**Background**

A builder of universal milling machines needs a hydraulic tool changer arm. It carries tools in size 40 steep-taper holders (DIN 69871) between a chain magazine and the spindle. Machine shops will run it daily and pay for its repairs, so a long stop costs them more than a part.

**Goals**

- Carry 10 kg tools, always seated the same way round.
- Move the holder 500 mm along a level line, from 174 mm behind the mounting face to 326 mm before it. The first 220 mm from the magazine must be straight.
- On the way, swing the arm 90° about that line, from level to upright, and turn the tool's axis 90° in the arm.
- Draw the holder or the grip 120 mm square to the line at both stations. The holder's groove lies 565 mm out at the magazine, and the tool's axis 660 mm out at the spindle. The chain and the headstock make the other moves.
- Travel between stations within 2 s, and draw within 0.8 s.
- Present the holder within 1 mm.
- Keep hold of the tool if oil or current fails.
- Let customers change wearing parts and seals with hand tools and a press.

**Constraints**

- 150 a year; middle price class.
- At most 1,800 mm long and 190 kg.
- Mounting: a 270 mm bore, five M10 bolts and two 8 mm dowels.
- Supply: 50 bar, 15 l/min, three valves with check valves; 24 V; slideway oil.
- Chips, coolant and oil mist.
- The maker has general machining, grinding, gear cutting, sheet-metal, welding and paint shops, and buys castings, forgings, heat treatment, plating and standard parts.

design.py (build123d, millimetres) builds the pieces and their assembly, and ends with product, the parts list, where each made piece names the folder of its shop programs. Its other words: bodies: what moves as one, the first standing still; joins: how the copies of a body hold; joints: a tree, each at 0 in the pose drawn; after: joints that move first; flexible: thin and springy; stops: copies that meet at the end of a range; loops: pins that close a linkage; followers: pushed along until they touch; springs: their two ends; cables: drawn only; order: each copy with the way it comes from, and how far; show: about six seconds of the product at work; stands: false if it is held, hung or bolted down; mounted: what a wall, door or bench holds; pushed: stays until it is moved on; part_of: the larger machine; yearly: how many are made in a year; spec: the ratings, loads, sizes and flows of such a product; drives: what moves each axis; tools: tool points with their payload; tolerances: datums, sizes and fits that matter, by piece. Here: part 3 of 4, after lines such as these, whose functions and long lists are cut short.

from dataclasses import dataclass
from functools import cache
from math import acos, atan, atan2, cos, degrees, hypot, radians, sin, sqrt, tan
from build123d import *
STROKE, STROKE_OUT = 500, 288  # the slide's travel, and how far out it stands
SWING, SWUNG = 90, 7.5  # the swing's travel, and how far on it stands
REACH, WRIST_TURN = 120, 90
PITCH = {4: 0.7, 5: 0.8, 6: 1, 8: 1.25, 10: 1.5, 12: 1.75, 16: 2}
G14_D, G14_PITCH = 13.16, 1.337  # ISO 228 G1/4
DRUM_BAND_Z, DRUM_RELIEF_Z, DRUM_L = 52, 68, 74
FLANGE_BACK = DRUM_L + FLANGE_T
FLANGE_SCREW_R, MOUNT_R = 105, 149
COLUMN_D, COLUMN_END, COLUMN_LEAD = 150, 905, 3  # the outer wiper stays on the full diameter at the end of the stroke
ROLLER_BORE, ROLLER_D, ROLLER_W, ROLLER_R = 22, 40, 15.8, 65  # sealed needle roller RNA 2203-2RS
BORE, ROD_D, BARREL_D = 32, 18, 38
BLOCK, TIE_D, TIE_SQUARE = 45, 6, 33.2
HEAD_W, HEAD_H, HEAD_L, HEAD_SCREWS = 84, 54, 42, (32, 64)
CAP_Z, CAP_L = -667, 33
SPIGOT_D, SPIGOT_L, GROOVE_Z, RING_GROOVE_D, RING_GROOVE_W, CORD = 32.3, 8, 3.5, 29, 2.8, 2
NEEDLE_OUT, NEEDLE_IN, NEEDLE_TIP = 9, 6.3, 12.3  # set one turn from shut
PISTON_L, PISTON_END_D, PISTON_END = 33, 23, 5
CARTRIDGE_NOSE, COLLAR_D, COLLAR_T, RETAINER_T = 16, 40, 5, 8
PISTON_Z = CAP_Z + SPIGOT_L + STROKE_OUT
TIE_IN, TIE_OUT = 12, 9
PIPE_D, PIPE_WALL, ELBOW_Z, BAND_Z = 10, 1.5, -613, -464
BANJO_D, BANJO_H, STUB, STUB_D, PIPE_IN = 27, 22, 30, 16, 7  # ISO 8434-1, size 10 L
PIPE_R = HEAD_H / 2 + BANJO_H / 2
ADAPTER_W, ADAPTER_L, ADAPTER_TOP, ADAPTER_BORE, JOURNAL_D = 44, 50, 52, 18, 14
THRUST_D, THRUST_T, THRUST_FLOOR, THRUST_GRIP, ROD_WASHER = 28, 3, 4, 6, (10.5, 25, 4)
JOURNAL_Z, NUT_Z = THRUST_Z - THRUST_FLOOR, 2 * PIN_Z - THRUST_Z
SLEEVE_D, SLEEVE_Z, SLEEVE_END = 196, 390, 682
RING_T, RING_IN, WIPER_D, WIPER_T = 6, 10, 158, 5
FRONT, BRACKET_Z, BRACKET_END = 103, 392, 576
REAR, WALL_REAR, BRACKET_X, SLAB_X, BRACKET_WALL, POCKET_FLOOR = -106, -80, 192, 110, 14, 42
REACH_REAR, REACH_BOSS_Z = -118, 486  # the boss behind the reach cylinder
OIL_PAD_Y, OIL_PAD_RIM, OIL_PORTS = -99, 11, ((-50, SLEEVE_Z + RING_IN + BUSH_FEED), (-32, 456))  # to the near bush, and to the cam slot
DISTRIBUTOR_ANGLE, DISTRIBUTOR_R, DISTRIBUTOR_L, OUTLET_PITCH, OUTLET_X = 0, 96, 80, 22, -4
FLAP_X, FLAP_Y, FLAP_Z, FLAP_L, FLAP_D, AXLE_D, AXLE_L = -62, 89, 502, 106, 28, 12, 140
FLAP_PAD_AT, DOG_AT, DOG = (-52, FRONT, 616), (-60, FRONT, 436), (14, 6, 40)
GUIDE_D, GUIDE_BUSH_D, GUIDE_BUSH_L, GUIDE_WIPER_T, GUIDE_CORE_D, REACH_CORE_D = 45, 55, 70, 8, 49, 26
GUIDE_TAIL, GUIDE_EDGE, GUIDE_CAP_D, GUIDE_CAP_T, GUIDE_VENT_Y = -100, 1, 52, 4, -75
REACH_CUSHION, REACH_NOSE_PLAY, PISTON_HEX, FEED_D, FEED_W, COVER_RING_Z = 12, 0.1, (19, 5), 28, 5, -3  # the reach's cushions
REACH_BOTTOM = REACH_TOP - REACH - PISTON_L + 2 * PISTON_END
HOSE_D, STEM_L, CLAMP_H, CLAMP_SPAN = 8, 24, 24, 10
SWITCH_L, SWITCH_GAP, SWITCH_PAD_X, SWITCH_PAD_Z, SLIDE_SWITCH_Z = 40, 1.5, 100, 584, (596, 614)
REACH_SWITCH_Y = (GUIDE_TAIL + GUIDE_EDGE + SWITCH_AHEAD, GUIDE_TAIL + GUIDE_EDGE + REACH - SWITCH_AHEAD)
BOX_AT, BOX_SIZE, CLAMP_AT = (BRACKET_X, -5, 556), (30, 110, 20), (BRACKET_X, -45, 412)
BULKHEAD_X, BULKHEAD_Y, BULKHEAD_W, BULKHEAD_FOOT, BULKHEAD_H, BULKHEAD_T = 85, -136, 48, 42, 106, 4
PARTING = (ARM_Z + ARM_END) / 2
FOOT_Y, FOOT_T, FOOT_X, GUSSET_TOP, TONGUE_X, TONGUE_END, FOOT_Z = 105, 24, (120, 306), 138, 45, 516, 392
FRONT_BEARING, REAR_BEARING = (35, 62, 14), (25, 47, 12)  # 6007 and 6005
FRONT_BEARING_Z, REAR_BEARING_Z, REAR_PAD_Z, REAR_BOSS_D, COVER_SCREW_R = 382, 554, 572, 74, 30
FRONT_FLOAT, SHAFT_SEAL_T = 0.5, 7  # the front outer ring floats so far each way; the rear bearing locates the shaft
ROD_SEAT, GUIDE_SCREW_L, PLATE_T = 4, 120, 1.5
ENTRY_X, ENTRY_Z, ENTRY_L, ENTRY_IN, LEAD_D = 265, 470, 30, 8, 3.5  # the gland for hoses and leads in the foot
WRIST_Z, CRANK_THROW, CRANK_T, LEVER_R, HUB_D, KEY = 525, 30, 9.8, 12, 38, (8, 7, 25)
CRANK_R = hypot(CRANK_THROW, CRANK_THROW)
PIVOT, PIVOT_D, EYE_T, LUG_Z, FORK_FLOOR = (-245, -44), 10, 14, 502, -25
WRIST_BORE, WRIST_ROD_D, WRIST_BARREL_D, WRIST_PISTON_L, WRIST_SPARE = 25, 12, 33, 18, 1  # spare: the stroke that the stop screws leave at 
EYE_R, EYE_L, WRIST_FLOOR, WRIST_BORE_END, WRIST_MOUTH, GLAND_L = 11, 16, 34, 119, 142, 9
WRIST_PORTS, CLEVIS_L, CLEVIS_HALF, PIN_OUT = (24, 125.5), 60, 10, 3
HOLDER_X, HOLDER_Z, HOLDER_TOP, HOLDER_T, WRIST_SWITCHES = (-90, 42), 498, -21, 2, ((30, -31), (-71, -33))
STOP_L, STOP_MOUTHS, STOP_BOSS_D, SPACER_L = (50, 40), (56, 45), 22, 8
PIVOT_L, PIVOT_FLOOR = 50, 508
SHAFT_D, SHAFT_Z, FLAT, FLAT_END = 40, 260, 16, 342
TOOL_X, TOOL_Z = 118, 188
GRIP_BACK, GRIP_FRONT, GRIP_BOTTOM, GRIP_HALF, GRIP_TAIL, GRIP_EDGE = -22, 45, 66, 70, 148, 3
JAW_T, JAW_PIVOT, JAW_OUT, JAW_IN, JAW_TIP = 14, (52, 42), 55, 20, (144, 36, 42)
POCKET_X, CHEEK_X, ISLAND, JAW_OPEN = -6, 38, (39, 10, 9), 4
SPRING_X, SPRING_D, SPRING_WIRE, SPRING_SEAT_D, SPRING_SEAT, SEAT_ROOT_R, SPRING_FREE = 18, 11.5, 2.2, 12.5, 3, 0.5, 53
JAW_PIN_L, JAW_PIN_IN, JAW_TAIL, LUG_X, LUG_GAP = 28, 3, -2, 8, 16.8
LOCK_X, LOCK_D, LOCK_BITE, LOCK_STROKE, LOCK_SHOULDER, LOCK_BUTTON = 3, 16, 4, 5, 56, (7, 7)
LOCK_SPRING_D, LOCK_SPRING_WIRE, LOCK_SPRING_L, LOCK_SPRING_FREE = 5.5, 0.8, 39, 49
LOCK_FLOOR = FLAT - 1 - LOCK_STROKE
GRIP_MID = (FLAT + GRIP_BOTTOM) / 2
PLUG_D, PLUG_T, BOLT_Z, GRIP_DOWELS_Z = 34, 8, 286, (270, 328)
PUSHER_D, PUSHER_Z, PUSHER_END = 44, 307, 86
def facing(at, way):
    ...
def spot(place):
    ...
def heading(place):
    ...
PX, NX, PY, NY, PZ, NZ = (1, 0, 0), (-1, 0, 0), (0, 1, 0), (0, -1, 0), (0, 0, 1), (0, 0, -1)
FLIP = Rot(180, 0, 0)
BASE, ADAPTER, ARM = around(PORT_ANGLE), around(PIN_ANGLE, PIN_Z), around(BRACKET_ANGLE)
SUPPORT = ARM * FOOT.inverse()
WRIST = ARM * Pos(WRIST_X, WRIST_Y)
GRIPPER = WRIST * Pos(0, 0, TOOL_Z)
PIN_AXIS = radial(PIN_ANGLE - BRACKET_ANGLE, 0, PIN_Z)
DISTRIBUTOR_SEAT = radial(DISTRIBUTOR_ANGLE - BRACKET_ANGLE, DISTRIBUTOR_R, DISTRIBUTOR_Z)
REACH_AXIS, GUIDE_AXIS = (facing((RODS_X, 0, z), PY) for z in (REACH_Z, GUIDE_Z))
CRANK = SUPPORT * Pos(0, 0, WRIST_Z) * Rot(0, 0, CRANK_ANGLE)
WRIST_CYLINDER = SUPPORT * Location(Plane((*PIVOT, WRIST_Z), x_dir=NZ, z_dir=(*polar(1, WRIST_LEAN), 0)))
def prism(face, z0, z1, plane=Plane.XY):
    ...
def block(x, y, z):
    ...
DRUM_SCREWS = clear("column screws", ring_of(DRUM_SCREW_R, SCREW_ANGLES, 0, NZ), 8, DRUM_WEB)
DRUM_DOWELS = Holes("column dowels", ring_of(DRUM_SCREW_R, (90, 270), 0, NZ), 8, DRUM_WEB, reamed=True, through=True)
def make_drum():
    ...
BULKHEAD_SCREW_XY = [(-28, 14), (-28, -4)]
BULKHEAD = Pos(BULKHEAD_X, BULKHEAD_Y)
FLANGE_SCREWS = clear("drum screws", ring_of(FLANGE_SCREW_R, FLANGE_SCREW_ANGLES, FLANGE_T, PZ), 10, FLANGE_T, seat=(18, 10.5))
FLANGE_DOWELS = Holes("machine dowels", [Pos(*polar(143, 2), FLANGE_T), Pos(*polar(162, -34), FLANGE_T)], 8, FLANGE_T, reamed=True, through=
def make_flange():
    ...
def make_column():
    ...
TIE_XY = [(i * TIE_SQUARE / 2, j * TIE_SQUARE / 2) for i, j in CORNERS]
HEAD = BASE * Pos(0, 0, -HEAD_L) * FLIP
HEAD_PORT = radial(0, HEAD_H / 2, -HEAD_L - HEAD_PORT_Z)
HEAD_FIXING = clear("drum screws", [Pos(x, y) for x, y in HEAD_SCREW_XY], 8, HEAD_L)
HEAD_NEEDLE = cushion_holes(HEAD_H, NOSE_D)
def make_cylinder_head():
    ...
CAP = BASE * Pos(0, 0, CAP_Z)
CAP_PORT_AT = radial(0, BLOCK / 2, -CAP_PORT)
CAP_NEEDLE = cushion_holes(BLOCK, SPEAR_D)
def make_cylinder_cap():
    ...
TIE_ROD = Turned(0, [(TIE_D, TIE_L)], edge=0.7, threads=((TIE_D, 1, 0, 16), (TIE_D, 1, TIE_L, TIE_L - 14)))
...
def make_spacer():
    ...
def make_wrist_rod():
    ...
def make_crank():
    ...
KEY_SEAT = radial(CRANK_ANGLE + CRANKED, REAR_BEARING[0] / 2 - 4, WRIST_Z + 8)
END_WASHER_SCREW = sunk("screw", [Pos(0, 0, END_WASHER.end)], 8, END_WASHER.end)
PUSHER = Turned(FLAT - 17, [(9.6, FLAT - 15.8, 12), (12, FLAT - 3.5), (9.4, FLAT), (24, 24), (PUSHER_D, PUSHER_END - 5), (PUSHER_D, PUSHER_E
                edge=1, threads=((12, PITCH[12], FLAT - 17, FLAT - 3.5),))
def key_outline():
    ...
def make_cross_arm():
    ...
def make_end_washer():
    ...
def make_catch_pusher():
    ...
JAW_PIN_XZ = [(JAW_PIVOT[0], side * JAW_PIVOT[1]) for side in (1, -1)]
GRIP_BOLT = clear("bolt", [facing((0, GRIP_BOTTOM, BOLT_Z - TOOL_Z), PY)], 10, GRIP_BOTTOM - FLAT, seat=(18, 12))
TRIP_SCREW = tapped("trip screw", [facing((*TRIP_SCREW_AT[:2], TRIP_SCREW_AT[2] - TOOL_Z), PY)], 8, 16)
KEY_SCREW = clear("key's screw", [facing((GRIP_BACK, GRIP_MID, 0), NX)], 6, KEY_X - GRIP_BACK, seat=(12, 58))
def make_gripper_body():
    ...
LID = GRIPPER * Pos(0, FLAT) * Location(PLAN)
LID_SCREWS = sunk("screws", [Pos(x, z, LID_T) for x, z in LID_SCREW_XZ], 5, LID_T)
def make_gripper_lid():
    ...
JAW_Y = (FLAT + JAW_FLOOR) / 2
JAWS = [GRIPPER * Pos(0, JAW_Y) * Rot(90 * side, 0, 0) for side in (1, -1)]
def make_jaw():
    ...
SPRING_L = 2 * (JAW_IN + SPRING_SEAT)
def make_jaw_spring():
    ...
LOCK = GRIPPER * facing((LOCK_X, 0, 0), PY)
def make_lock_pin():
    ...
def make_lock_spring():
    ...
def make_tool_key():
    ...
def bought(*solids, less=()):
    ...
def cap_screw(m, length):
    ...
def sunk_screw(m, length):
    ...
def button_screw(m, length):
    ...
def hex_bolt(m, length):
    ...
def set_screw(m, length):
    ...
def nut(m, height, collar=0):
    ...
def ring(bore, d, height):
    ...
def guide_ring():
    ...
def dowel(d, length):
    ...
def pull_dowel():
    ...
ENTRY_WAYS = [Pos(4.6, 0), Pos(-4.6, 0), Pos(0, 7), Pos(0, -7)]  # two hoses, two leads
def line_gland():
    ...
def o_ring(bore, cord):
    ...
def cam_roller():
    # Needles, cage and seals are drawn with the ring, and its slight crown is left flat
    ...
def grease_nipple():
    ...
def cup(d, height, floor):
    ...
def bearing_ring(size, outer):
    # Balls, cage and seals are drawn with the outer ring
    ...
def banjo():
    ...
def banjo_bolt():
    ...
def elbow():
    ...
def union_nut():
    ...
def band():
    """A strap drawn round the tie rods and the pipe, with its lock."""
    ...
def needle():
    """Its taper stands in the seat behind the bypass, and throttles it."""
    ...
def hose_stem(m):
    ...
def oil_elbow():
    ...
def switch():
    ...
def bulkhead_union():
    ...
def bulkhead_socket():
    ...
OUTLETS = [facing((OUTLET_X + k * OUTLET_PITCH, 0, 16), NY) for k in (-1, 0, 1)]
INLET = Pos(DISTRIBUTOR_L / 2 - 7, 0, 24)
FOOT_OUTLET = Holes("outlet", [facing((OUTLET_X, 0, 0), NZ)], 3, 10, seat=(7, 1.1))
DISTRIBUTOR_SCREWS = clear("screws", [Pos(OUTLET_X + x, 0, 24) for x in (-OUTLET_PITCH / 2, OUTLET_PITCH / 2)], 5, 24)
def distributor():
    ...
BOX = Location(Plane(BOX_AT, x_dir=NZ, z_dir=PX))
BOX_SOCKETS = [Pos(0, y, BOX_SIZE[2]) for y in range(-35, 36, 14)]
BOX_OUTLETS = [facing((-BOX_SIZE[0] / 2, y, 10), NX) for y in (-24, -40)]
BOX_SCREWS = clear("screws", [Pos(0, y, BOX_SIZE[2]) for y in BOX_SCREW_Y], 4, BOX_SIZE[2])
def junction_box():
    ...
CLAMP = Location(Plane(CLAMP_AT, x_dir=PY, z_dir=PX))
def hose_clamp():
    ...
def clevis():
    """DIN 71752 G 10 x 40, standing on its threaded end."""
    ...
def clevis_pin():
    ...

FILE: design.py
def e_clip():
    return bought(ring(8, 16, 1), less=[block((0, 8), (-3.5, 3.5), (0, 1))])


# ================================================================ assembly
PISTONS = [BASE * Pos(0, 0, PISTON_Z), ARM * REACH_AXIS * Pos(0, 0, REACH_BOTTOM - PISTON_END)]
CARTRIDGES = [BASE, ARM * REACH_AXIS * Pos(0, 0, FRONT - RETAINER_T - COLLAR_T)]
SLEEVE_ENDS = [ARM * Pos(0, 0, SLEEVE_Z), ARM * Pos(0, 0, SLEEVE_END) * FLIP]
RETAINER_AT, END_COVER_AT = ARM * REACH_AXIS * Pos(0, 0, FRONT - RETAINER_T), ARM * REACH_AXIS * Pos(0, 0, REACH_REAR + RETAINER_T) * FLIP
BANJOS = [HEAD * HEAD_PORT, CAP * CAP_PORT_AT * Rot(0, 0, -90)]
NEEDLE_SEATS = [HEAD * HEAD_NEEDLE[1].at[0], CAP * CAP_NEEDLE[1].at[0]]
PIPE_AT = BASE * Pos(PIPE_R, 0, ELBOW_Z + STUB - 8 - PIPE_IN)
BULKHEAD_AT = ARM * BULKHEAD * Pos(0, 0, FLANGE_BACK)
BULKHEAD_WAYS = [BULKHEAD_AT * facing((0, y, z), PX) for y, z in BULKHEAD_PORTS]
FLAP_PAD, DOG_PLACE = ARM * Pos(*FLAP_PAD_AT), ARM * Location(Plane(DOG_AT, x_dir=PZ, z_dir=PY))
RAIL_PLACE = ARM * Location(Plane(RAIL_AT, x_dir=PZ, z_dir=NX))
SWITCHES = [*[ARM * at * Pos(0, 0, SWITCH_GAP - SLIDE_SWITCHES.depth) for at in SLIDE_SWITCHES.at],
            *[ARM * at * Pos(0, 0, SWITCH_GAP - REACH_SWITCHES.depth) for at in REACH_SWITCHES.at],
            *[SUPPORT * facing((x, y, WRIST_Z - CLEVIS_HALF - out - SWITCH_GAP), NZ) for (x, y), out in zip(WRIST_SWITCHES, (PIN_OUT, 0))]]
SWITCH_NUTS = [*[ARM * at for at in SLIDE_SWITCHES.at + REACH_SWITCHES.at],
               *[SUPPORT * HOLDER * at * Pos(0, 0, z) for z in (0, -HOLDER_T - 4) for at in HOLDER_SWITCHES.at]]
OIL_ELBOWS = [ARM * Location(Plane(spot(at), x_dir=NZ, z_dir=heading(at))) for at in SLEEVE_OIL.at + GUIDE_OIL.at]
REACH_STEMS = [ARM * at for at in REACH_PORTS.at]
WRIST_STEMS = [WRIST_CYLINDER * port.heads()[0] for port in BARREL_PORTS]
BEARING_COVER_AT, END_WASHER_AT = SUPPORT * Pos(0, 0, REAR_PAD_Z), WRIST * Pos(0, 0, REAR_BEARING_Z + REAR_BEARING[2])
WRIST_ROD_AT, CLEVIS_PIN_AT = WRIST_CYLINDER * Pos(0, 0, CLEVIS_Z - WRIST_ROD_L), CRANK * Pos(CRANK_R, 0)

if __name__ == "__main__":
    tie_rod, thrust_bush = make_tie_rod(), make_thrust_bush()
    sleeve_bush, wiper_ring, jaw = make_sleeve_bush(), make_wiper_ring(), make_jaw()
    assembly = Compound(children=[
        BASE * make_drum(),  # Drum-1
        BASE * Pos(0, 0, DRUM_L) * make_flange(),  # Flange-1
        BASE * make_column(),  # Column-1
        *[BASE * at * cap_screw(8, 45) for at in DRUM_SCREWS.heads()],  # Drum screw
        *[BASE * at * FLIP * dowel(8, 40) for at in DRUM_DOWELS.at],  # Column dowel
        *[BASE * Pos(0, 0, DRUM_L) * at * cap_screw(10, 25) for at in FLANGE_SCREWS.heads()],  # Flange screw
        BASE * Pos(FLANGE_SCREW_R, 0, DRUM_L - 14) * dowel(10, 30),  # Flange dowel-1
        BASE * Pos(0, 0, DRUM_L) * FLANGE_DOWELS.at[0] * FLIP * dowel(8, 24),  # Machine dowel-1
        BULKHEAD_AT * make_bulkhead(),  # Bulkhead-1
        *[BULKHEAD_AT * Pos(x, y, BULKHEAD_T) * cap_screw(6, 12) for x, y in BULKHEAD_SCREW_XY],  # Bulkhead screw
        *[at * bulkhead_union() for at in BULKHEAD_WAYS[:4] + BULKHEAD_WAYS[6:]],  # Bulkhead union
        *[at * bulkhead_socket() for at in BULKHEAD_WAYS[4:6]],  # Bulkhead socket
        *[at * Pos(0, 0, -BULKHEAD_T) * FLIP * nut(12, 6) for at in BULKHEAD_WAYS],  # Bulkhead nut
        HEAD * make_cylinder_head(),  # Cylinder head-1
        CAP * make_cylinder_cap(),  # Cylinder cap-1
        CAP * make_barrel(),  # Barrel-1
        *[CAP * Pos(x, y, -CAP_L - TIE_OUT) * tie_rod for x, y in TIE_XY],  # Tie rod
        *[CAP * Pos(x, y, -CAP_L) * FLIP * ring(6.4, 12, 1.6) for x, y in TIE_XY],  # Tie washer
        *[CAP * Pos(x, y, -CAP_L - 1.6) * FLIP * nut(6, 5.2) for x, y in TIE_XY],  # Tie nut
        *[HEAD * at * cap_screw(8, 55) for at in HEAD_FIXING.heads()],  # Head screw
        *[at * needle() for at in (NEEDLE_SEATS[0] * Pos(0, 0, (BLOCK - HEAD_H) / 2), NEEDLE_SEATS[1])],  # Cushion needle
        *[at * nut(5, 2.7) for at in NEEDLE_SEATS],  # Needle nut
        CARTRIDGES[0] * make_cartridge(),  # Cartridge-1
        CARTRIDGES[1] * make_reach_cartridge(),  # Reach cartridge-1
        *[at * o_ring(RING_GROOVE_D, CORD) for at in (HEAD * Pos(0, 0, GROOVE_Z), CAP * Pos(0, 0, GROOVE_Z), *[c * Pos(0, 0, -6) for c in CARTRIDGES], END_COVER_AT * Pos(0, 0, COVER_RING_Z))],  # O-ring
        *[at * Pos(0, 0, -13.6) * ring(17.4, 22, 3.2) for at in CARTRIDGES],  # Rod seal
        *[at * Pos(0, 0, 7.4) * ring(17.4, 22, 3.2) for at in CARTRIDGES],  # Rod wiper
        PISTONS[0] * make_piston(),  # Piston-1
        PISTONS[1] * make_reach_piston(),  # Reach piston-1
        *[at * Pos(0, 0, 14.9) * ring(27.4, 32.7, 3.2) for at in PISTONS],  # Piston seal
        *[at * Pos(0, 0, z) * guide_ring() for at in PISTONS for z in (7.1, 22.1)],  # Guide ring
        BASE * Pos(0, 0, ROD_Z) * make_main_rod(),  # Main rod-1
        BASE * Pos(0, 0, ROD_Z) * make_stop_tube(),  # Stop tube-1
        BANJOS[0] * banjo(),  # Head banjo-1
        BANJOS[1] * banjo(),  # Cap banjo-1
        *[at * banjo_bolt() for at in BANJOS],  # Banjo bolt
        PIPE_AT * make_pipe(),  # Pipe-1
        BASE * Pos(PIPE_R, 0, ELBOW_Z) * elbow(),  # Elbow-1
        *[at * union_nut() for at in (PIPE_AT * Pos(0, 0, PIPE_L - PIPE_IN) * FLIP, PIPE_AT * Pos(0, 0, PIPE_IN))],  # Union nut
        BASE * Pos(0, 0, BAND_Z) * band(),  # Pipe band-1
        ADAPTER * make_adapter(),  # Adapter-1
        *[ADAPTER * turn * Pos(0, 0, -ADAPTER_L / 2) * thrust_bush for turn in (Location(), FLIP)],  # Thrust bush
        BASE * Pos(0, 0, JOURNAL_Z) * make_thrust_collar(),  # Thrust collar-1
        BASE * Pos(0, 0, NUT_Z) * ring(*ROD_WASHER),  # Rod washer-1
        BASE * Pos(0, 0, NUT_Z + ROD_WASHER[2]) * nut(10, 8.4, 2.8),  # Rod nut-1
        ARM * make_sleeve(),  # Sleeve-1
        *[at * Pos(0, 0, RING_IN) * sleeve_bush for at in SLEEVE_ENDS],  # Sleeve bush
        *[at * wiper_ring for at in SLEEVE_ENDS],  # Wiper ring
        *[at * Pos(0, 0, -RING_T) * ring(COLUMN_D - 0.8, WIPER_D, WIPER_T) for at in SLEEVE_ENDS],  # Column wiper
        ARM * PIN_AXIS * make_pin_cap(),  # Pin cap-1
        ARM * PIN_AXIS * make_cam_pin(),  # Cam pin-1
        ARM * PIN_AXIS * Pos(0, 0, ROLLER_R) * cam_roller(),  # Cam roller-1
        ARM * PIN_AXIS * Pos(0, 0, JOURNAL_R[0]) * make_roller_ring(),  # Roller ring-1
        ARM * PIN_AXIS * NIPPLE.at[0] * grease_nipple(),  # Grease nipple-1
        *[ARM * PIN_AXIS * at * cap_screw(6, 16) for at in PIN_CAP_SCREWS.heads()],  # Cap screw
        ARM * GUIDE_AXIS * Pos(0, 0, GUIDE_SEAT_Y) * make_guide_bush(),  # Guide bush-1
        ARM * GUIDE_AXIS * Pos(0, 0, FRONT - GUIDE_WIPER_T) * ring(GUIDE_D - 0.8, GUIDE_BUSH_D, GUIDE_WIPER_T - 1),  # Guide wiper-1
        ARM * GUIDE_AXIS * Pos(0, 0, REAR) * cup(GUIDE_CAP_D + 0.2, GUIDE_CAP_T, 1.5),  # Guide cap-1
        RETAINER_AT * make_retainer(),  # Retainer-1
        END_COVER_AT * make_end_cover(),  # End cover-1
        *[cover * at * Pos(0, 0, -0.1) * sunk_screw(5, 20) for cover in (RETAINER_AT, END_COVER_AT) for at in RETAINER_SCREWS.at],  # Retainer screw
        ARM * Pos(FLAP_X, FLAP_Y, FLAP_Z) * make_flap_roller(),  # Flap roller-1
        ARM * AXLE_HOLE.at[0] * Pos(0, 0, 1 - AXLE_L) * dowel(AXLE_D, AXLE_L),  # Flap axle-1
        FLAP_PAD * make_flap_pad(),  # Flap pad-1
        FLAP_PAD * FLAP_PAD_SCREW.heads()[0] * cap_screw(8, 45),  # Pad screw-1
        DOG_PLACE * make_trip_dog(),  # Trip dog-1
        *[DOG_PLACE * at * Pos(0, 0, -0.1) * sunk_screw(4, 12) for at in DOG_SCREWS.at],  # Dog screw
        ARM * BUTTON.heads()[0] * hex_bolt(8, 12),  # Rest button-1
        ARM * DISTRIBUTOR_SEAT * distributor(),  # Oil distributor-1
        ARM * DISTRIBUTOR_SEAT * Pos(OUTLET_X, 0, FOOT_OUTLET.seat[1] / 2) * o_ring(4, 1.5),  # Outlet ring-1
        *[ARM * DISTRIBUTOR_SEAT * at * cap_screw(5, 30) for at in DISTRIBUTOR_SCREWS.at],  # Distributor screw
        *[at * oil_elbow() for at in OIL_ELBOWS],  # Oil elbow
        ARM * BOX * junction_box(),  # Junction box-1
        *[ARM * BOX * at * cap_screw(4, 30) for at in BOX_SCREWS.at],  # Box screw
        ARM * CLAMP * hose_clamp(),  # Hose clamp-1
        ARM * CLAMP * Pos(0, 0, CLAMP_H) * cap_screw(6, 35),  # Clamp screw-1
        *[at * hose_stem(10) for at in REACH_STEMS],  # Reach hose stem
        *[at * hose_stem(8) for at in WRIST_STEMS],  # Wrist hose stem
        *[at * switch() for at in SWITCHES],  # End switch
        *[at * nut(8, 4) for at in SWITCH_NUTS],  # Switch nut

        SUPPORT * make_support(),  # Support-1
        ARM * GUIDE_AXIS * make_guide_rod(),  # Guide rod-1
        PISTONS[1] * Pos(0, 0, REACH_PISTON.end) * make_reach_rod(),  # Reach rod-1
        ARM * GUIDE_AXIS * GUIDE_SCREW.heads()[0] * cap_screw(16, GUIDE_SCREW_L),  # Guide screw-1
        RAIL_PLACE * make_trip_rail(),  # Trip rail-1
        *[RAIL_PLACE * at * cap_screw(5, 12) for at in RAIL_SCREWS.heads()],  # Rail screw
        PLATE * make_bottom_plate(),  # Bottom plate-1
        *[PLATE * at * button_screw(4, 10) for at in PLATE_SCREWS.at],  # Plate screw
        SUPPORT * HOLDER * make_switch_holder(),  # Switch holder-1
        *[SUPPORT * HOLDER * at * button_screw(5, 12) for at in HOLDER_SCREWS.at],  # Holder screw
        SUPPORT * STOP_TIPS[0] * Pos(0, 0, STOP_L[0]) * set_screw(8, STOP_L[0]),  # Long stop screw-1
        SUPPORT * STOP_TIPS[1] * Pos(0, 0, STOP_L[1]) * set_screw(8, STOP_L[1]),  # Short stop screw-1
        SUPPORT * Pos(*PIVOT, PIVOT_FLOOR) * pull_dowel(),  # Pivot pin-1
        SUPPORT * Pos(*PIVOT, PIVOT_FLOOR + PIVOT_L + 10) * set_screw(12, 10),  # Pivot plug-1
        SUPPORT * ENTRY * line_gland(),  # Line gland-1
        SUPPORT * Pos(0, 0, FRONT_BEARING_Z - FRONT_FLOAT - SHAFT_SEAL_T) * ring(SHAFT_D - 0.8, FRONT_BEARING[1] + 0.2, SHAFT_SEAL_T),  # Shaft seal-1
        SUPPORT * Pos(0, 0, FRONT_BEARING_Z) * bearing_ring(FRONT_BEARING, True),  # Front bearing outer-1
        SUPPORT * Pos(0, 0, FRONT_BEARING_Z) * bearing_ring(FRONT_BEARING, False),  # Front bearing inner-1
        SUPPORT * Pos(0, 0, REAR_BEARING_Z) * bearing_ring(REAR_BEARING, True),  # Rear bearing outer-1
        SUPPORT * Pos(0, 0, REAR_BEARING_Z) * bearing_ring(REAR_BEARING, False),  # Rear bearing inner-1
        BEARING_COVER_AT * make_bearing_cover(),  # Bearing cover-1
        *[BEARING_COVER_AT * at * Pos(0, 0, -0.1) * sunk_screw(5, 20) for at in BEARING_COVER_SCREWS.at],  # Cover screw
        WRIST_CYLINDER * make_wrist_barrel(),  # Wrist barrel-1
        WRIST_CYLINDER * make_wrist_gland(),  # Wrist gland-1
        WRIST_CYLINDER * Pos(0, 0, WRIST_MOUTH - 1.5) * o_ring(GLAND_GROOVE_D, CORD),  # Gland ring-1
        WRIST_CYLINDER * Pos(0, 0, GLAND_END - 6.6) * ring(11.4, 16, 3.2),  # Wrist rod seal-1
        WRIST_ROD_AT * make_wrist_rod(),  # Wrist rod-1
        WRIST_ROD_AT * make_wrist_piston(),  # Wrist piston-1
        WRIST_ROD_AT * Pos(0, 0, -10.6) * ring(21, 25.6, 3.2),  # Wrist piston seal-1
        WRIST_CYLINDER * Pos(0, 0, CLEVIS_Z) * clevis(),  # Clevis-1
        CRANK * make_crank(),  # Crank-1
        CLEVIS_PIN_AT * clevis_pin(),  # Clevis pin-1
        CLEVIS_PIN_AT * Pos(0, 0, -CLEVIS_HALF - 1.12) * e_clip(),  # Pin clip-1
        WRIST * make_cross_arm(),  # Cross arm-1
        WRIST * KEY_SEAT * bought(prism(key_outline(), 0, KEY[1])),  # Crank key-1
        WRIST * Pos(0, 0, REAR_BEARING_Z - SPACER_L) * make_spacer(),  # Spacer-1
        END_WASHER_AT * make_end_washer(),  # End washer-1
        END_WASHER_AT * END_WASHER_SCREW.at[0] * Pos(0, 0, -0.1) * sunk_screw(8, 20),  # End screw-1
        WRIST * facing((0, 0, PUSHER_Z), PX) * make_catch_pusher(),  # Catch pusher-1
        GRIPPER * make_gripper_body(),  # Gripper body-1
        *[WRIST * facing((0, FLAT - 12, z), PY) * dowel(8, 24) for z in GRIP_DOWELS_Z],  # Gripper dowel
        GRIPPER * GRIP_BOLT.heads()[0] * cap_screw(10, 55),  # Gripper bolt-1
        GRIPPER * TRIP_SCREW.at[0] * nut(8, 4),  # Trip nut-1
        GRIPPER * TRIP_SCREW.heads(8)[0] * hex_bolt(8, 20),  # Trip screw-1
        LID * make_gripper_lid(),  # Gripper lid-1
        *[LID * at * Pos(0, 0, -0.1) * sunk_screw(5, 16) for at in LID_SCREWS.at],  # Lid screw
        *[at * jaw for at in JAWS],  # Jaw
        *[GRIPPER * facing((x, FLAT - JAW_PIN_IN, z), PY) * dowel(PIVOT_D, JAW_PIN_L) for x, z in JAW_PIN_XZ],  # Jaw pin
        LOCK * make_lock_pin(),  # Lock pin-1
        LOCK * Pos(0, 0, LOCK_FLOOR) * make_lock_spring(),  # Lock spring-1
        GRIPPER * Pos(SPRING_X, JAW_Y, -SPRING_L / 2) * make_jaw_spring(),  # Jaw spring-1
        GRIPPER * make_tool_key(),  # Tool key-1
        GRIPPER * KEY_SCREW.heads()[0] * cap_screw(6, 30),  # Key screw-1
        GRIPPER * facing((GRIP_BACK, GRIP_MID, 0), PX) * cup(PLUG_D + 0.1, PLUG_T, 1.5),  # Core plug-1
    ])


# ================================================================ product
def copies(name, last, first=1):
    return [f"{name}-{k}" for k in range(first, last + 1)]


def made(name, material, finish, **more):
    threads = [{"male": male, "d": d, "pitch": pitch, "from": [0, 0, a], "to": [0, 0, b]} for male, (d, pitch, a, b) in more.pop("threads", ())]
    return {name: {"folder": name.lower().replace(" ", "_"), "material": material, "finish": finish, **more, **({"threads": threads} if threads else {})}}


def male(shape):
    return [(True, thread) for thread in shape.threads]


def thread(is_male, d, pitch, start, end):
    return {"male": is_male, "d": d, "pitch": pitch, "from": list(start), "to": list(end)}


def threads_of(holes):
    return [thread(False, holes.d, holes.pitch, spot(at), spot(at * Pos(0, 0, -holes.depth))) for at in holes.at]


def seal(name, grams, material="rubber NBR"):
    return {"bought": name, "material": material, "finish": "black rubber", "grams": grams}


def fitting(name, grams, *threads, finish="zinc steel", material="steel"):
    return {"bought": name, "material": material, "finish": finish, "grams": grams, **({"threads": list(threads)} if threads else {})}


def screw(name, finish="blackened steel"):
    return {"bought": name, "finish": finish}


def put(names, place=None, travel=40, **more):
    """A step of assembly: the copies come in along the z of the place."""
    return {"put": [names] if isinstance(names, str) else names, **({"from": heading(place), "travel": travel} if place else {}), **more}


def group(name, *steps):
    return {"group": name, "steps": list(steps)}


def cartridge_group(k, copy):
    at = CARTRIDGES[k - 1]
    return group(f"cartridge {k}", put(copy), put(f"Rod seal-{k}", at * FLIP, 15), put(f"Rod wiper-{k}", at, 15), put(f"O-ring-{k + 2}", at * FLIP, 15))


def piston_group(k, copy):
    at = PISTONS[k - 1]
    return group(f"piston {k}", put(copy), put(f"Piston seal-{k}", at, 25), put(f"Guide ring-{2 * k - 1}", at * FLIP, 15), put(f"Guide ring-{2 * k}", at, 15))


def end_at(body, place, out, inward=False):
    """A cable's end, on the z of a fitting."""
    return [body, spot(place * Pos(0, 0, out)), heading(place * FLIP if inward else place)]


def via(body, frame, *points):
    return [[body, spot(frame * Pos(*p)), None] for p in points]


def cable(d, finish, *through):
    """Where a point has no direction of its own, it takes that from its neighbours."""
    spots = [Vector(p[1]) for p in through]
    ways = [p[2] or tuple(((spots[k + 1] - spots[k]).normalized() + (spots[k] - spots[k - 1]).normalized()).normalized()) for k, p in enumerate(through)]
    return {"d": d, "finish": finish, "through": [[p[0], p[1], way] for p, way in zip(through, ways)]}


def from_bulkhead(k):
    return end_at("column", BULKHEAD_WAYS[k], 18)


def through_gland(k, inward):
    """The two points of a line's way through the foot, in the order in which it passes them."""
    return [end_at("support", SUPPORT * ENTRY * ENTRY_WAYS[k], out, inward) for out in (ENTRY_L + 2, -FOOT_T)[::1 if inward else -1]]


def hose_loop(k):
    """From the bulkhead a hose stands out from the column, beyond all that the bracket sweeps, and comes back to the sleeve from outside."""
    return [from_bulkhead(k), *via("column", ARM, *HOSE_LOOPS[k][:2]), *via("sleeve", ARM, *HOSE_LOOPS[k][2:])]


def reach_hose(k):
    return cable(HOSE_D, "black rubber", *hose_loop(k), end_at("sleeve", REACH_STEMS[k], STEM_L, True))


def wrist_hose(k):
    clamp = ARM * CLAMP * facing(((2 * k - 1) * CLAMP_SPAN, 0, CLAMP_H / 2), PY)
    inside = ((-348, -49, 475), (-305, -44, 466), (-252, -42, 452)) if k == 0 else ((-348, -49, 462), (-300, -42, 450), (-220, -38, 438), (-156, -35, 442))
    return cable(HOSE_D, "black rubber", *hose_loop(2 + k),
                 end_at("sleeve", clamp, -16), end_at("sleeve", clamp, 16), *via("sleeve", ARM, (234 + 9 * k, -102 + 24 * k, 490 - 11 * k), (320, -58, 490 - 14 * k)),
                 *via("support", ARM, (318, 2, 484 - 14 * k), (276, 38, 478 - 12 * k)), *through_gland(k, True), *via("support", SUPPORT, *inside), end_at("wrist cylinder", WRIST_STEMS[k], STEM_L, True))


def switch_lead(k):
    socket = ARM * BOX * BOX_SOCKETS[(2, 3, 0, 1, 5, 4)[k]]
    y = BOX_AT[1] + BOX_SOCKETS[(2, 3, 0, 1, 5, 4)[k]].position.Y
    if k < 2:
        way = via("sleeve", ARM, (190, y, SLIDE_SWITCH_Z[k] + 4), (248, y, 586))
    elif k < 4:
        way = via("sleeve", ARM, (246, REACH_SWITCH_Y[k - 2] + 24 * (3 - k), 468), (254, y, 528))
    else:
        step = 8 * (k - 4)
        way = [*via("support", SUPPORT, (WRIST_SWITCHES[k - 4][0] - 22, -28, 452 - step / 2), (-210, -24, 436 - step), (-300, -26 - step, 458 - step), (-350, -39 - 2 * step, 469)),
               *through_gland(k - 2, False), *via("sleeve", ARM, (268 - step, 10, 458), (280 - step, -42, 458), (298 - step, -36, 522), (274, y - 6, 554))]
    return cable(LEAD_D, "black rubber", end_at("support" if k > 3 else "sleeve", SWITCHES[k], SWITCH_L), *way, end_at("sleeve", socket, 14, True))


def trunk_lead(k):
    return cable(TRUNK_D, "black rubber", end_at("sleeve", ARM * BOX * BOX_OUTLETS[k], 10), *via("sleeve", ARM, (178 - 6 * k, -46 - 14 * k, 612), *TRUNK_LOOPS[k][:-2]),
                 *via("column", ARM, *TRUNK_LOOPS[k][-2:]), end_at("column", BULKHEAD_WAYS[4 + k], 18, True))


def oil_tube(k):
    spread = [(x + 9 * k, y + 3 * k, z + 3 * k) for x, y, z in OIL_LOOP]
    onward = [(x, OIL_PAD_Y - out, z - ahead) for x, z in OIL_PORTS[k:k + 1] for out, ahead in ((62, 10), (37, 40))] or GUIDE_OIL_WAY
    return cable(TUBE_D, OIL, end_at("sleeve", ARM * DISTRIBUTOR_SEAT * OUTLETS[2 - k], 47), *via("sleeve", ARM, *spread[k > 0:], *onward),
                 end_at("sleeve", OIL_ELBOWS[k] * facing((0, 0, 15), PX), 15, True))


def oil_supply():
    return cable(TUBE_D, OIL, from_bulkhead(6), *via("column", ARM, (225, -140, 335), (200, -210, 330)),
                 *via("sleeve", ARM, (85, -120, 410), (60, -115, 420), *[(x + 28, y - 4, z + 24) for x, y, z in OIL_LOOP[:0:-1]], (-36, -158, 672)),
                 end_at("sleeve", ARM * DISTRIBUTOR_SEAT * INLET * facing((0, 0, 11), NY), 13, True))


def oil(port, room):
    return {"of": "oil", "bar": BAR, "in": spot(port), "out": spot(room)}


TRUNK_D, TUBE_D, OIL = 4.5, 4, "#e0c868 plastic"
HOSE_LOOPS = (((195, -160, 155), (265, -160, 185), (415, -5, 415), (395, 35, 485), (310, -35, 520)),
              ((200, -140, 130), (310, -140, 170), (430, -30, 385), (390, 55, 400), (280, 45, 510)),
              ((175, -130, 150), (265, -155, 170), (370, 55, 335), (225, 15, 330)),
              ((170, -140, 155), (245, -155, 185), (360, 90, 325), (205, 15, 330)))
TRUNK_LOOPS = (((128, -120, 604), (125, -200, 633), (125, -253, 650), (125, -283, 631), (125, -280, 578), (125, -245, 524), (125, -179, 475),
                (130, -125, 400), (175, -75, 330), (265, -95, 340), (220, -135, 300)),
               ((120, -132, 597), (115, -204, 603), (115, -256, 607), (115, -279, 582), (115, -262, 525), (115, -222, 475),
                (135, -175, 430), (185, -110, 375), (255, -145, 405), (215, -170, 340)))
OIL_LOOP = ((-46, -150, 645), (-42, -183, 590), (-42, -188, 510))
GUIDE_OIL_WAY = ((5, -145, 445), (80, -110, 400), (165, -120, 425), (220, -95, 400), (217, -20, 390))
GREEN, BLACK = "#b4d4a0 paint", "blackened steel"
C45, CRMO, FREE, BRONZE, CASE = "steel C45", "alloy steel 42CrMo4", "free-cutting steel 11SMnPb30", "phosphor bronze", "case-hardening steel 16MnCr5"
ALONG, BACK = BASE, BASE * FLIP
OUTWARD, INWARD, BELOW, BESIDE = ARM * REACH_AXIS, ARM * REACH_AXIS * FLIP, PLATE, ARM * BOX
BAR, EFFICIENCY = 50, 0.9
PUSH, PULL = (EFFICIENCY * BAR / 10 * 3.14 / 4 * (BORE ** 2 - rod ** 2) for rod in (0, ROD_D))
WRIST_PUSH, WRIST_PULL = (EFFICIENCY * BAR / 10 * 3.14 / 4 * (WRIST_BORE ** 2 - rod ** 2) for rod in (0, WRIST_ROD_D))

product = {
    "name": "Hydraulic tool changer arm",
    "yearly": 150,
    "part_of": "universal milling machine",
    "stands": False,
    "mounted": ["Flange-1"],
    "pieces": {
        **made("Drum", C45, "#74787c steel"), **made("Flange", "mild steel S235", GREEN), **made("Column", CRMO, "polished steel"),
        **made("Bulkhead", "mild steel S235", "zinc steel"),
        "Cylinder head": {"folder": "cylinder_head", "material": C45, "finish": BLACK, "threads": threads_of(HEAD_NEEDLE[1])}, **made("Cylinder cap", C45, BLACK), **made("Barrel", "structural steel S355", BLACK),
        **made("Tie rod", CRMO, BLACK, threads=male(TIE_ROD)), **made("Cartridge", BRONZE, "bronze"),
        **made("Piston", FREE, "steel", threads=[(False, (12, PITCH[12], 0, PISTON_L))]),
        **made("Main rod", C45, "chrome", threads=male(MAIN_ROD)), **made("Stop tube", BRONZE, "bronze"), **made("Pipe", "mild steel S235", "#8a8680 steel"),
        **made("Adapter", C45, BLACK), **made("Thrust bush", BRONZE, "bronze"), **made("Thrust collar", CRMO, "steel"),
        "Sleeve": {"folder": "sleeve", "material": "cast iron", "finish": GREEN, "threads": threads_of(SLIDE_SWITCHES) + threads_of(REACH_SWITCHES)},
        **made("Sleeve bush", BRONZE, "bronze"), **made("Wiper ring", "mild steel S235", "zinc steel"),
        **made("Pin cap", C45, BLACK), **made("Cam pin", CASE, "steel"), **made("Roller ring", CRMO, "steel"),
        **made("Guide bush", BRONZE, "bronze"), **made("Retainer", FREE, BLACK), **made("End cover", FREE, BLACK),
        **made("Reach cartridge", BRONZE, "bronze"), **made("Reach piston", FREE, "steel", threads=[(False, (12, PITCH[12], REACH_PISTON.end, REACH_PISTON.end - REACH_PISTON_THREAD.depth))]),
        **made("Flap roller", C45, "steel"), **made("Flap pad", C45, BLACK), **made("Trip dog", "mild steel S235", BLACK),
        "Support": {"folder": "support", "material": "cast iron", "finish": GREEN, "threads": threads_of(ROD_THREADS[1])},
        **made("Guide rod", C45, "polished steel"), **made("Reach rod", C45, "chrome", threads=male(REACH_ROD)),
        **made("Trip rail", "mild steel S235", BLACK), **made("Bottom plate", "steel DC01", GREEN), **made("Switch holder", "steel DC01", "zinc steel"),
        **made("Bearing cover", FREE, BLACK),
        **made("Wrist barrel", C45, BLACK, threads=[(False, WRIST_BARREL.threads[0])]), **made("Wrist gland", BRONZE, "bronze", threads=male(WRIST_GLAND)),
        **made("Wrist rod", C45, "chrome", threads=male(WRIST_ROD)), **made("Crank", C45, BLACK), **made("Spacer", FREE, BLACK),
        **made("Wrist piston", BRONZE, "bronze", threads=[(False, (8, PITCH[8], 0, -WRIST_PISTON_THREAD.depth))]),
        **made("Cross arm", CRMO, BLACK), **made("End washer", FREE, BLACK), **made("Catch pusher", FREE, BLACK, threads=male(PUSHER)),
        "Gripper body": {"folder": "gripper_body", "material": C45, "finish": "#5c5e62 steel", "threads": threads_of(TRIP_SCREW)}, **made("Gripper lid", C45, BLACK), **made("Jaw", CASE, "steel"),
        **made("Jaw spring", "spring steel", "steel"), **made("Tool key", CASE, "steel"), **made("Lock pin", CRMO, "steel"), **made("Lock spring", "spring steel", "steel"),
        "Drum screw": screw("ISO4762 M8x45"), "Flange screw": screw("ISO4762 M10x25"), "Bulkhead screw": screw("ISO4762 M6x12"),
        "Head screw": screw("ISO4762 M8x55"), "Tie washer": screw("ISO7089 M6"), "Tie nut": screw("ISO4032 M6"),
        "Rod washer": fitting("thick washer DIN 7349 10.5x25x4, hardened", 13, finish="steel"), "Rod nut": screw("ISO7040 M10"), "Cap screw": screw("ISO4762 M6x16"),
        "Retainer screw": screw("ISO10642 M5x20"), "Pad screw": screw("ISO4762 M8x45"), "Dog screw": screw("ISO10642 M4x12"),
        "Rest button": screw("ISO4017 M8x12", "zinc steel"), "Distributor screw": screw("ISO4762 M5x30"), "Box screw": screw("ISO4762 M4x30"),
        "Clamp screw": screw("ISO4762 M6x35"), "Switch nut": screw("ISO4035 M8x1", "zinc steel"), "Guide screw": screw(f"ISO4762 M16x{GUIDE_SCREW_L}"),
        "Rail screw": screw("ISO4762 M5x12"), "Plate screw": screw("ISO7380 M4x10"),
        "Holder screw": screw("ISO7380 M5x12"), "Long stop screw": screw(f"ISO4026 M8x{STOP_L[0]}"), "Short stop screw": screw(f"ISO4026 M8x{STOP_L[1]}"),
        "Cover screw": screw("ISO10642 M5x20"),
        # The stop screws, the pivot's plug and the end screw have a locking patch to DIN 267-28, which their names leave out
        "End screw": screw("ISO10642 M8x20"), "Gripper bolt": screw("ISO4762 M10x55"), "Trip nut": screw("ISO4035 M8", "zinc steel"), "Trip screw": screw("ISO4017 M8x20", "zinc steel"),
        "Lid screw": screw("ISO10642 M5x16"), "Key screw": screw("ISO4762 M6x30"),
        **{name: {"bought": f"ISO2338 {size}"} for name, size in (
            ("Column dowel", "8x40"), ("Flange dowel", "10x30"), ("Machine dowel", "8x24"), ("Flap axle", f"{AXLE_D}x{AXLE_L}"),
            ("Gripper dowel", "8x24"), ("Jaw pin", f"{PIVOT_D}x{JAW_PIN_L}"))},
        "O-ring": {"bought": "ORING 29x2", "material": "rubber NBR"}, "Gland ring": {"bought": "ORING 25x2", "material": "rubber NBR"},
        "Outlet ring": {"bought": "ORING 4x1.5", "material": "rubber NBR"}, "Guide cap": seal("cased end cap 52x4, NBR", 18),
        "Cam roller": fitting("support roller RNA 2203-2RS 22x40x15.8, needle bearing, crowned, greased", 90, finish="steel"),
        "Grease nipple": fitting("grease nipple DIN 71412 A M6", 3, thread(True, 6, PITCH[6], (0, 0, 0), (0, 0, -5.5)), finish=BLACK),
        "Rod seal": seal("rod seal 18x22x3.2, polyurethane", 1, "TPU"), "Rod wiper": seal("wiper 18x22x3.2, polyurethane", 1, "TPU"),
        "Piston seal": seal("piston seal 32x27.4x3.2, NBR", 2), "Wrist piston seal": seal("piston seal 25x21x3.2, NBR", 1),
        "Wrist rod seal": seal("rod seal 12x16x3.2, polyurethane", 1, "TPU"), "Column wiper": seal("cased wiper 150x158x5, NBR", 30),
        "Guide wiper": seal("cased wiper 45x55x7, NBR", 15), "Shaft seal": seal("radial shaft seal DIN 3760 40x62x7, NBR", 25),
        "Guide ring": {"bought": "split guide ring 32x29x3.8, PTFE", "material": "PTFE", "finish": "yellow plastic", "grams": 1, "flexible": True},
        **{f"Front bearing {part}": fitting("ball bearing 6007-2RS C3 35x62x14", grams, finish="steel") for part, grams in (("inner", 55), ("outer", 100))},
        **{f"Rear bearing {part}": {"bought": "BEARING 6005"} for part in ("inner", "outer")},
        "Cushion needle": fitting("cushion needle screw M5, self-sealing", 1, thread(True, 5, PITCH[5], (0, 0, NEEDLE_OUT), (0, 0, -NEEDLE_IN))), "Needle nut": screw("ISO4035 M5"),
        "Cap banjo": fitting("banjo body 10 L, for the machine's hose", 65, finish="#8a8a88 steel"),
        "Head banjo": fitting("banjo body 10 L, M16x1.5", 65, thread(True, STUB_D, 1.5, (STUB, 0, BANJO_H / 2), (STUB - 11, 0, BANJO_H / 2)), finish="#8a8a88 steel"),
        "Banjo bolt": fitting("banjo bolt G1/4 with sealing edge", 45, thread(True, G14_D, G14_PITCH, (0, 0, 0), (0, 0, -8.5))),
        "Elbow": fitting("elbow union ISO 8434-1, 10 L", 55, thread(True, STUB_D, 1.5, (0, 0, STUB - 8), (0, 0, STUB - 19)), finish="#9a9a98 steel"),
        "Union nut": fitting("union nut with cutting ring ISO 8434-1, 10 L", 22, thread(False, STUB_D, 1.5, (0, 0, -9), (0, 0, 0)), finish="#a8a49c steel"),
        "Pipe band": {"bought": "cable tie 9 x 1.3", "material": "PA6", "finish": "white plastic", "grams": 3, "flexible": True},
        "Bulkhead union": fitting("bulkhead union M12x1.5, 6 L", 35, thread(True, 12, 1.5, (0, 0, 0), (0, 0, -20))), "Bulkhead nut": screw("ISO4035 M12x1.5", "zinc steel"),
        "Bulkhead socket": fitting("keyed panel socket M12, 5 pins, 24 V 4 A", 15, thread(True, 12, 1.5, (0, 0, 0), (0, 0, -15)), material="brass", finish="nickel"),
        "Reach hose stem": fitting("swaged hose end M10x1, DN 4, 200 bar", 20, thread(True, 10, 1, (0, 0, 0), (0, 0, -8))),
        "Wrist hose stem": fitting("swaged hose end M8x1, DN 4, 200 bar", 17, thread(True, 8, 1, (0, 0, 0), (0, 0, -6))),
        "Oil elbow": fitting("swivel elbow M8x1 for 4 mm oil tube", 20, thread(True, 8, 1, (0, 0, 0), (0, 0, -6))),
        "Oil distributor": fitting("piston oil distributor, 3 tube outlets and one in its foot", 180, material="zinc", finish="#c4ced4 zinc"),
        "Junction box": fitting("sensor junction box, 6 keyed M8 plugs, 24 V", 110, material="PA6-GF30", finish="black plastic"),
        "Hose clamp": fitting("twin hose clamp DIN 3015-3, 8 mm", 18, material="PP", finish="black plastic"),
        "End switch": fitting("inductive proximity switch M8x1, 24 V PNP, with NO and NC outputs", 12, thread(True, 8, 1, (0, 0, 0), (0, 0, SWITCH_L - 5)), material="stainless steel 303", finish="steel"),
        "Clevis": fitting("clevis DIN 71752 G 10x40", 115, thread(False, 10, PITCH[10], (0, 0, 0), (0, 0, 20))),
        "Pivot pin": fitting(f"pull dowel ISO 8735 10x{PIVOT_L}, hardened", 28, finish="steel"), "Pivot plug": screw("ISO4026 M12x10"),
        "Line gland": fitting("cable gland M32x1.5 with a split four-way insert", 100, thread(True, ENTRY_THREAD.d, ENTRY_THREAD.pitch, (0, 0, 0), (0, 0, -ENTRY_IN)), material="brass", finish="nickel"),
        "Clevis pin": fitting("clevis pin DIN 71752, 10 x 23, grooved", 16), "Pin clip": screw("DIN6799 8"),
        "Crank key": fitting("parallel key DIN 6885 A 8x7x25", 11, finish="steel"),
        "Core plug": fitting("cup plug DIN 443, 34", 18, finish="#565c6c steel"),
    },
    "bodies": {
        "column": ["Column-1", "Drum-1", "Flange-1"],
        "main rod": ["Main rod-1", "Piston-1", "Piston seal-1", *copies("Guide ring", 2), "Stop tube-1", "Thrust collar-1", "Rod washer-1", "Rod nut-1"],
        "sleeve": ["Sleeve-1", "Adapter-1", *copies("Thrust bush", 2), *copies("Sleeve bush", 2), *copies("Wiper ring", 2), *copies("Column wiper", 2), "Pin cap-1", "Cam pin-1",
                   "Roller ring-1", "Grease nipple-1", "Outlet ring-1", "Guide cap-1",
                   *copies("Cap screw", 4), "Guide bush-1", "Guide wiper-1", "Reach cartridge-1", "Rod seal-2", "Rod wiper-2", *copies("O-ring", 5, 4), "Retainer-1", "End cover-1",
                   *copies("Retainer screw", 8), "Flap axle-1", "Flap pad-1", "Pad screw-1", "Trip dog-1", *copies("Dog screw", 2), "Rest button-1", "Oil distributor-1",
                   *copies("Distributor screw", 2), *copies("Oil elbow", 3), "Junction box-1", *copies("Box screw", 2), "Hose clamp-1", "Clamp screw-1",
                   *copies("Reach hose stem", 2), *copies("End switch", 4), *copies("Switch nut", 4)],
        "cam roller": ["Cam roller-1"],
        "flap roller": ["Flap roller-1"],
        "support": ["Support-1", "Guide rod-1", "Reach rod-1", "Reach piston-1", "Piston seal-2", *copies("Guide ring", 4, 3), "Guide screw-1", "Trip rail-1",
                    *copies("Rail screw", 2), "Bottom plate-1", *copies("Plate screw", 8), "Switch holder-1", *copies("Holder screw", 2), "Long stop screw-1", "Short stop screw-1",
                    "Pivot pin-1", "Pivot plug-1", "Line gland-1",
                    "Shaft seal-1", "Front bearing outer-1", "Rear bearing outer-1", "Bearing cover-1", *copies("Cover screw", 4), *copies("End switch", 6, 5), *copies("Switch nut", 8, 5)],
        "wrist cylinder": ["Wrist barrel-1", "Wrist gland-1", "Gland ring-1", "Wrist rod seal-1", *copies("Wrist hose stem", 2)],
        "wrist rod": ["Wrist rod-1", "Wrist piston-1", "Wrist piston seal-1", "Clevis-1", "Clevis pin-1", "Pin clip-1"],
        "gripper": ["Cross arm-1", "Front bearing inner-1", "Rear bearing inner-1", "Crank-1", "Crank key-1", "Spacer-1", "End washer-1", "End screw-1", "Catch pusher-1",
                    "Gripper body-1", *copies("Gripper dowel", 2), "Trip nut-1", "Trip screw-1", "Gripper bolt-1", "Gripper lid-1", *copies("Lid screw", 3), *copies("Jaw pin", 2),
                    "Tool key-1", "Key screw-1", "Core plug-1"],
        "lock": ["Lock pin-1", "Lock spring-1"],
        "inner jaw": ["Jaw-1", "Jaw spring-1"],
        "outer jaw": ["Jaw-2"],
    },
    "joins": [
        *[[a, b, "press"] for a, b in (
            ("Column dowel-1", "Drum-1"), ("Column dowel-2", "Drum-1"), ("Flange dowel-1", "Drum-1"), ("Machine dowel-1", "Flange-1"), ("Stop tube-1", "Main rod-1"),
            ("Thrust bush-1", "Adapter-1"), ("Thrust bush-2", "Adapter-1"), ("Cam pin-1", "Pin cap-1"), ("Guide bush-1", "Sleeve-1"), ("Guide wiper-1", "Sleeve-1"),
            ("Thrust collar-1", "Main rod-1"), ("Roller ring-1", "Cam pin-1"), ("Guide cap-1", "Sleeve-1"),
            *[(f"{name}-{k}", "Sleeve-1") for name in ("Sleeve bush", "Wiper ring") for k in (1, 2)], *[(f"Column wiper-{k}", f"Wiper ring-{k}") for k in (1, 2)],
            ("Pivot pin-1", "Support-1"), ("Shaft seal-1", "Support-1"), ("Front bearing inner-1", "Cross arm-1"),
            *[(f"Gripper dowel-{k}", "Cross arm-1") for k in (1, 2)], *[(f"Jaw pin-{k}", "Gripper body-1") for k in (1, 2)], ("Core plug-1", "Gripper body-1"))],
        *[[f"Union nut-{k}", "Pipe-1", "crimp"] for k in (1, 2)],  # each nut draws a cutting ring into the pipe; ring and nut are one piece
        ["Pipe band-1", "Pipe-1", "tie"], ["Pin clip-1", "Clevis pin-1", "snap"],
    ],
    "joints": [
        {"name": "slide", "type": "slide", "on": "column", "moves": "main rod", "at": spot(ADAPTER), "axis": heading(BASE), "range": [-STROKE_OUT, STROKE - STROKE_OUT]},
        {"name": "swing", "type": "hinge", "on": "main rod", "moves": "sleeve", "at": spot(ADAPTER), "axis": heading(BACK), "range": [-SWUNG, SWING - SWUNG]},
        {"name": "cam roller", "type": "hinge", "on": "sleeve", "moves": "cam roller", "at": spot(ARM * PIN_AXIS * Pos(0, 0, ROLLER_R)), "axis": heading(ARM * PIN_AXIS)},
        {"name": "flap roller", "type": "hinge", "on": "sleeve", "moves": "flap roller", "at": spot(ARM * Pos(FLAP_X, FLAP_Y, FLAP_Z + FLAP_L / 2)), "axis": heading(BASE)},
        {"name": "reach", "type": "slide", "on": "sleeve", "moves": "support", "at": spot(ARM * GUIDE_AXIS * Pos(0, 0, FRONT / 2)), "axis": heading(OUTWARD), "range": [0, REACH]},
        {"name": "wrist", "type": "hinge", "on": "support", "moves": "gripper", "at": spot(WRIST * Pos(0, 0, PARTING)), "axis": heading(BASE), "range": [0, WRIST_TURN]},
        {"name": "wrist cylinder", "type": "hinge", "on": "support", "moves": "wrist cylinder", "at": spot(WRIST_CYLINDER), "axis": heading(BASE), "range": [-4, 0.5]},
        {"name": "wrist stroke", "type": "slide", "on": "wrist cylinder", "moves": "wrist rod", "at": spot(WRIST_ROD_AT), "axis": heading(WRIST_CYLINDER), "range": [0, 2 * CRANK_THROW]},
        {"name": "lock", "type": "slide", "on": "gripper", "moves": "lock", "at": spot(LOCK * Pos(0, 0, LOCK_SHOULDER)), "axis": heading(LOCK * FLIP), "range": [0, LOCK_STROKE]},
        *[{"name": name, "type": "hinge", "on": "gripper", "moves": name, "at": spot(at * Pos(*JAW_PIVOT)), "axis": heading(at), "range": [0, JAW_OPEN], "after": {"lock": LOCK_STROKE}}
          for name, at in zip(("inner jaw", "outer jaw"), JAWS)],
    ],
    # The cam slot leads the swing both ways, so the swing has no drive of its own. On the machine the column lies level, and so does the reach
    # along the long run: the arm's weight keeps the roller on one flank, and it is the piston's full side that swings the arm upright.
    "followers": [{"joint": "swing", "between": ["Cam roller-1", "Column-1"], "pushed": True}],
    "loops": [{"between": ["wrist rod", "gripper"], "at": spot(CLEVIS_PIN_AT), "axis": heading(BASE)}],
    "stops": [{"joint": "slide", "at": -STROKE_OUT, "between": ["Piston-1", "Cylinder cap-1"]}, {"joint": "slide", "at": STROKE - STROKE_OUT, "between": ["Stop tube-1", "Cylinder head-1"]},
              {"joint": "reach", "at": 0, "between": ["Reach piston-1", "End cover-1"]}, {"joint": "reach", "at": REACH, "between": ["Reach piston-1", "Reach cartridge-1"]},
              {"joint": "wrist", "at": 0, "between": ["Crank-1", "Long stop screw-1"]}, {"joint": "wrist", "at": WRIST_TURN, "between": ["Crank-1", "Short stop screw-1"]},
              {"joint": "lock", "at": 0, "between": ["Lock pin-1", "Gripper body-1"]}, {"joint": "lock", "at": LOCK_STROKE, "between": ["Lock pin-1", "Gripper lid-1"]},
              *[{"joint": name, "at": at, "between": [f"Jaw-{k}", "Gripper body-1"]} for k, name in ((1, "inner jaw"), (2, "outer jaw")) for at in (0, JAW_OPEN)]],

    "springs": [{"copy": "Jaw spring-1", "from": ["outer jaw", spot(GRIPPER * Pos(SPRING_X, JAW_Y, -SPRING_L / 2))], "to": ["inner jaw", spot(GRIPPER * Pos(SPRING_X, JAW_Y, SPRING_L / 2))]},
                {"copy": "Lock spring-1", "from": ["gripper", spot(LOCK * Pos(0, 0, LOCK_FLOOR))], "to": ["lock", spot(LOCK * Pos(0, 0, LOCK_FLOOR + LOCK_SPRING_L))]}],
    # Rated: what the ring side of each piston gives at 50 bar, less its seals' drag. Peak: the full side. Check valves on the machine hold the load.
    "drives": [{"joint": "slide", "by": ["Barrel-1", "Piston-1"], "rated": round(PULL, -1), "peak": round(PUSH, -1), "speed": 300},
               {"joint": "reach", "by": ["Sleeve-1", "Reach piston-1"], "rated": round(PULL, -1), "peak": round(PUSH, -1), "speed": 200},
               {"joint": "wrist stroke", "by": ["Wrist barrel-1", "Wrist piston-1"], "rated": round(WRIST_PULL, -1), "peak": round(WRIST_PUSH, -1), "speed": 60}],
    "tools": [{"on": "Gripper body-1", "at": spot(GRIPPER * Pos(TOOL_X, JAW_Y)), "payload_kg": 10}],
    # Oil, 50 bar, 15 l/min, from three 4/3 valves on the machine: slide by the cap's banjo and the pipe's elbow, reach and wrist by two DN 4 hoses each.
    # 24 V DC, 1.2 A, from the machine's control and fused there: two trunk leads to the junction box, and from there one lead to each of the six end switches.
    # The three switches that look for a gap (both of the slide, and reach out) are wired by their NC output, so a dead lead reports no end.
    # The machine's stop button cuts the valves' coils; their check valves then hold all three axes. Slideway oil comes from its lubricator.
    "cables": [*map(reach_hose, range(2)), *map(wrist_hose, range(2)), *map(switch_lead, range(6)), *map(trunk_lead, range(2)), *map(oil_tube, range(3)), oil_supply()],
    "order": [
        put("Drum-1"), put("Flange dowel-1", ALONG), put("Flange-1", ALONG), put(copies("Flange screw", 5), ALONG), put("Machine dowel-1", BACK),
        put("Column-1", ALONG, 80), put(copies("Drum screw", 10), BACK, 55), put(copies("Column dowel", 2), BACK, 50),
        cartridge_group(1, "Cartridge-1"), piston_group(1, "Piston-1"),
        group("main rod", put("Main rod-1"), put("Stop tube-1", BACK, 150), put("@piston 1", BACK, 60)),
        group("cap", put("Cylinder cap-1"), put("O-ring-2", ALONG, 15), put("Cushion needle-2", NEEDLE_SEATS[1], 20), put("Needle nut-2", NEEDLE_SEATS[1], 15)),
        group("main cylinder", put("Cylinder head-1"), put("O-ring-1", BACK, 15), put("Cushion needle-1", NEEDLE_SEATS[0], 20), put("Needle nut-1", NEEDLE_SEATS[0], 15),
              put("@cartridge 1", ALONG, 30), put("@main rod", BACK, 680), put("Barrel-1", BACK, 640), put(copies("Tie rod", 4), BACK, 30), put("@cap", BACK, 60),
              put(copies("Tie washer", 4), BACK, 15), put(copies("Tie nut", 4), BACK, 15), put("Thrust collar-1", ALONG, 95)),
        put("@main cylinder", BACK, 620), put(copies("Head screw", 4), BACK, 60),
        group("adapter", put("Adapter-1"), put("Thrust bush-1", BACK, 25), put("Thrust bush-2", ALONG, 25)),
        put("@adapter", ALONG, 390), put("Rod washer-1", ALONG, 330), put("Rod nut-1", ALONG, 330),
        cartridge_group(2, "Reach cartridge-1"), piston_group(2, "Reach piston-1"),
        group("reach rod", put("Reach rod-1"), put("@piston 2", INWARD)),
        group("end cover", put("End cover-1"), put("O-ring-5", OUTWARD, 15)),
        group("sleeve", put("Sleeve-1"), put("Sleeve bush-1", BACK, 70), put("Sleeve bush-2", ALONG, 70), put("Wiper ring-1", BACK, 20), put("Wiper ring-2", ALONG, 20),
              put("Column wiper-1", BACK, 15), put("Column wiper-2", ALONG, 15), put("Guide bush-1", OUTWARD, 95), put("Guide wiper-1", OUTWARD, 15),
              put("@cartridge 2", OUTWARD), put("Retainer-1", OUTWARD, 20), put(copies("Retainer screw", 4), OUTWARD, 30),
              put("Guide cap-1", INWARD, 25), put("Flap roller-1", OUTWARD), put("Flap axle-1", ALONG, 210), put("Flap pad-1", OUTWARD), put("Pad screw-1", OUTWARD, 55),
              put("Trip dog-1", OUTWARD), put(copies("Dog screw", 2), OUTWARD), put("Rest button-1", BESIDE * FLIP)),
        put("@sleeve", ALONG, 520),
        group("cam pin", put("Pin cap-1"), put("Cam pin-1", ARM * PIN_AXIS * FLIP), put("Cam roller-1", ARM * PIN_AXIS * FLIP, 55),
              put("Roller ring-1", ARM * PIN_AXIS * FLIP, 40), put("Grease nipple-1", ARM * PIN_AXIS, 15)),
        put("@cam pin", ARM * PIN_AXIS, 90), put(copies("Cap screw", 4), ARM * PIN_AXIS),
        group("wrist piston", put("Wrist piston-1"), put("Wrist piston seal-1", WRIST_CYLINDER * FLIP, 20)),
        group("wrist gland", put("Wrist gland-1"), put("Wrist rod seal-1", WRIST_CYLINDER, 15), put("Gland ring-1", WRIST_CYLINDER * FLIP, 20)),
        group("wrist rod", put("Wrist rod-1"), put("@wrist piston", WRIST_CYLINDER * FLIP, 25), put("@wrist gland", WRIST_CYLINDER, 70), put("Clevis-1", WRIST_CYLINDER, 25)),
        group("wrist drive", put("Wrist barrel-1"), put("@wrist rod", WRIST_CYLINDER, 125),
              put("Crank-1", WRIST_CYLINDER, 50), put("Clevis pin-1", ALONG, 30), put("Pin clip-1", CLEVIS_PIN_AT * facing((0, 0, 0), NX), 15),
              put(copies("Wrist hose stem", 2), BACK, 15)),
        group("cross arm", put("Cross arm-1"), put(["Front bearing inner-1", "Front bearing outer-1"], ALONG, 190), put("Crank key-1", WRIST * KEY_SEAT, 15)),
        group("wrist switches", put("Switch holder-1"), put(copies("End switch", 6, 5), ALONG), put(copies("Switch nut", 6, 5), ALONG, 25), put(copies("Switch nut", 8, 7), BACK, 30)),
        group("support", put("Support-1"), put("@wrist drive", BELOW, 100), put("Pivot pin-1", ALONG, 70), put("Pivot plug-1", ALONG, 20), put("@cross arm", BACK, 200),
              put("Spacer-1", ALONG, 35), put(["Rear bearing inner-1", "Rear bearing outer-1"], ALONG, 25), put("End washer-1", ALONG, 15), put("End screw-1", ALONG, 25),
              put("Bearing cover-1", ALONG, 15), put(copies("Cover screw", 4), ALONG, 25), put("Shaft seal-1", BACK, 130),
              put("Long stop screw-1", SUPPORT * STOP_TIPS[0], 60), put("Short stop screw-1", SUPPORT * STOP_TIPS[1], 50),
              put("@wrist switches", BELOW, 60), put(copies("Holder screw", 2), BELOW, 25), put("Bottom plate-1", BELOW, 20), put(copies("Plate screw", 8), BELOW, 20),
              put("Line gland-1", SUPPORT * ENTRY, 20), put("Trip rail-1", RAIL_PLACE, 15), put(copies("Rail screw", 2), RAIL_PLACE, 25),
              put("Guide rod-1", INWARD, 15), put("Guide screw-1", INWARD, 240)),
        put("@support", OUTWARD, 215), put("@reach rod", INWARD, 260), put("@end cover", INWARD, 40), put(copies("Retainer screw", 8, 5), INWARD, 30),
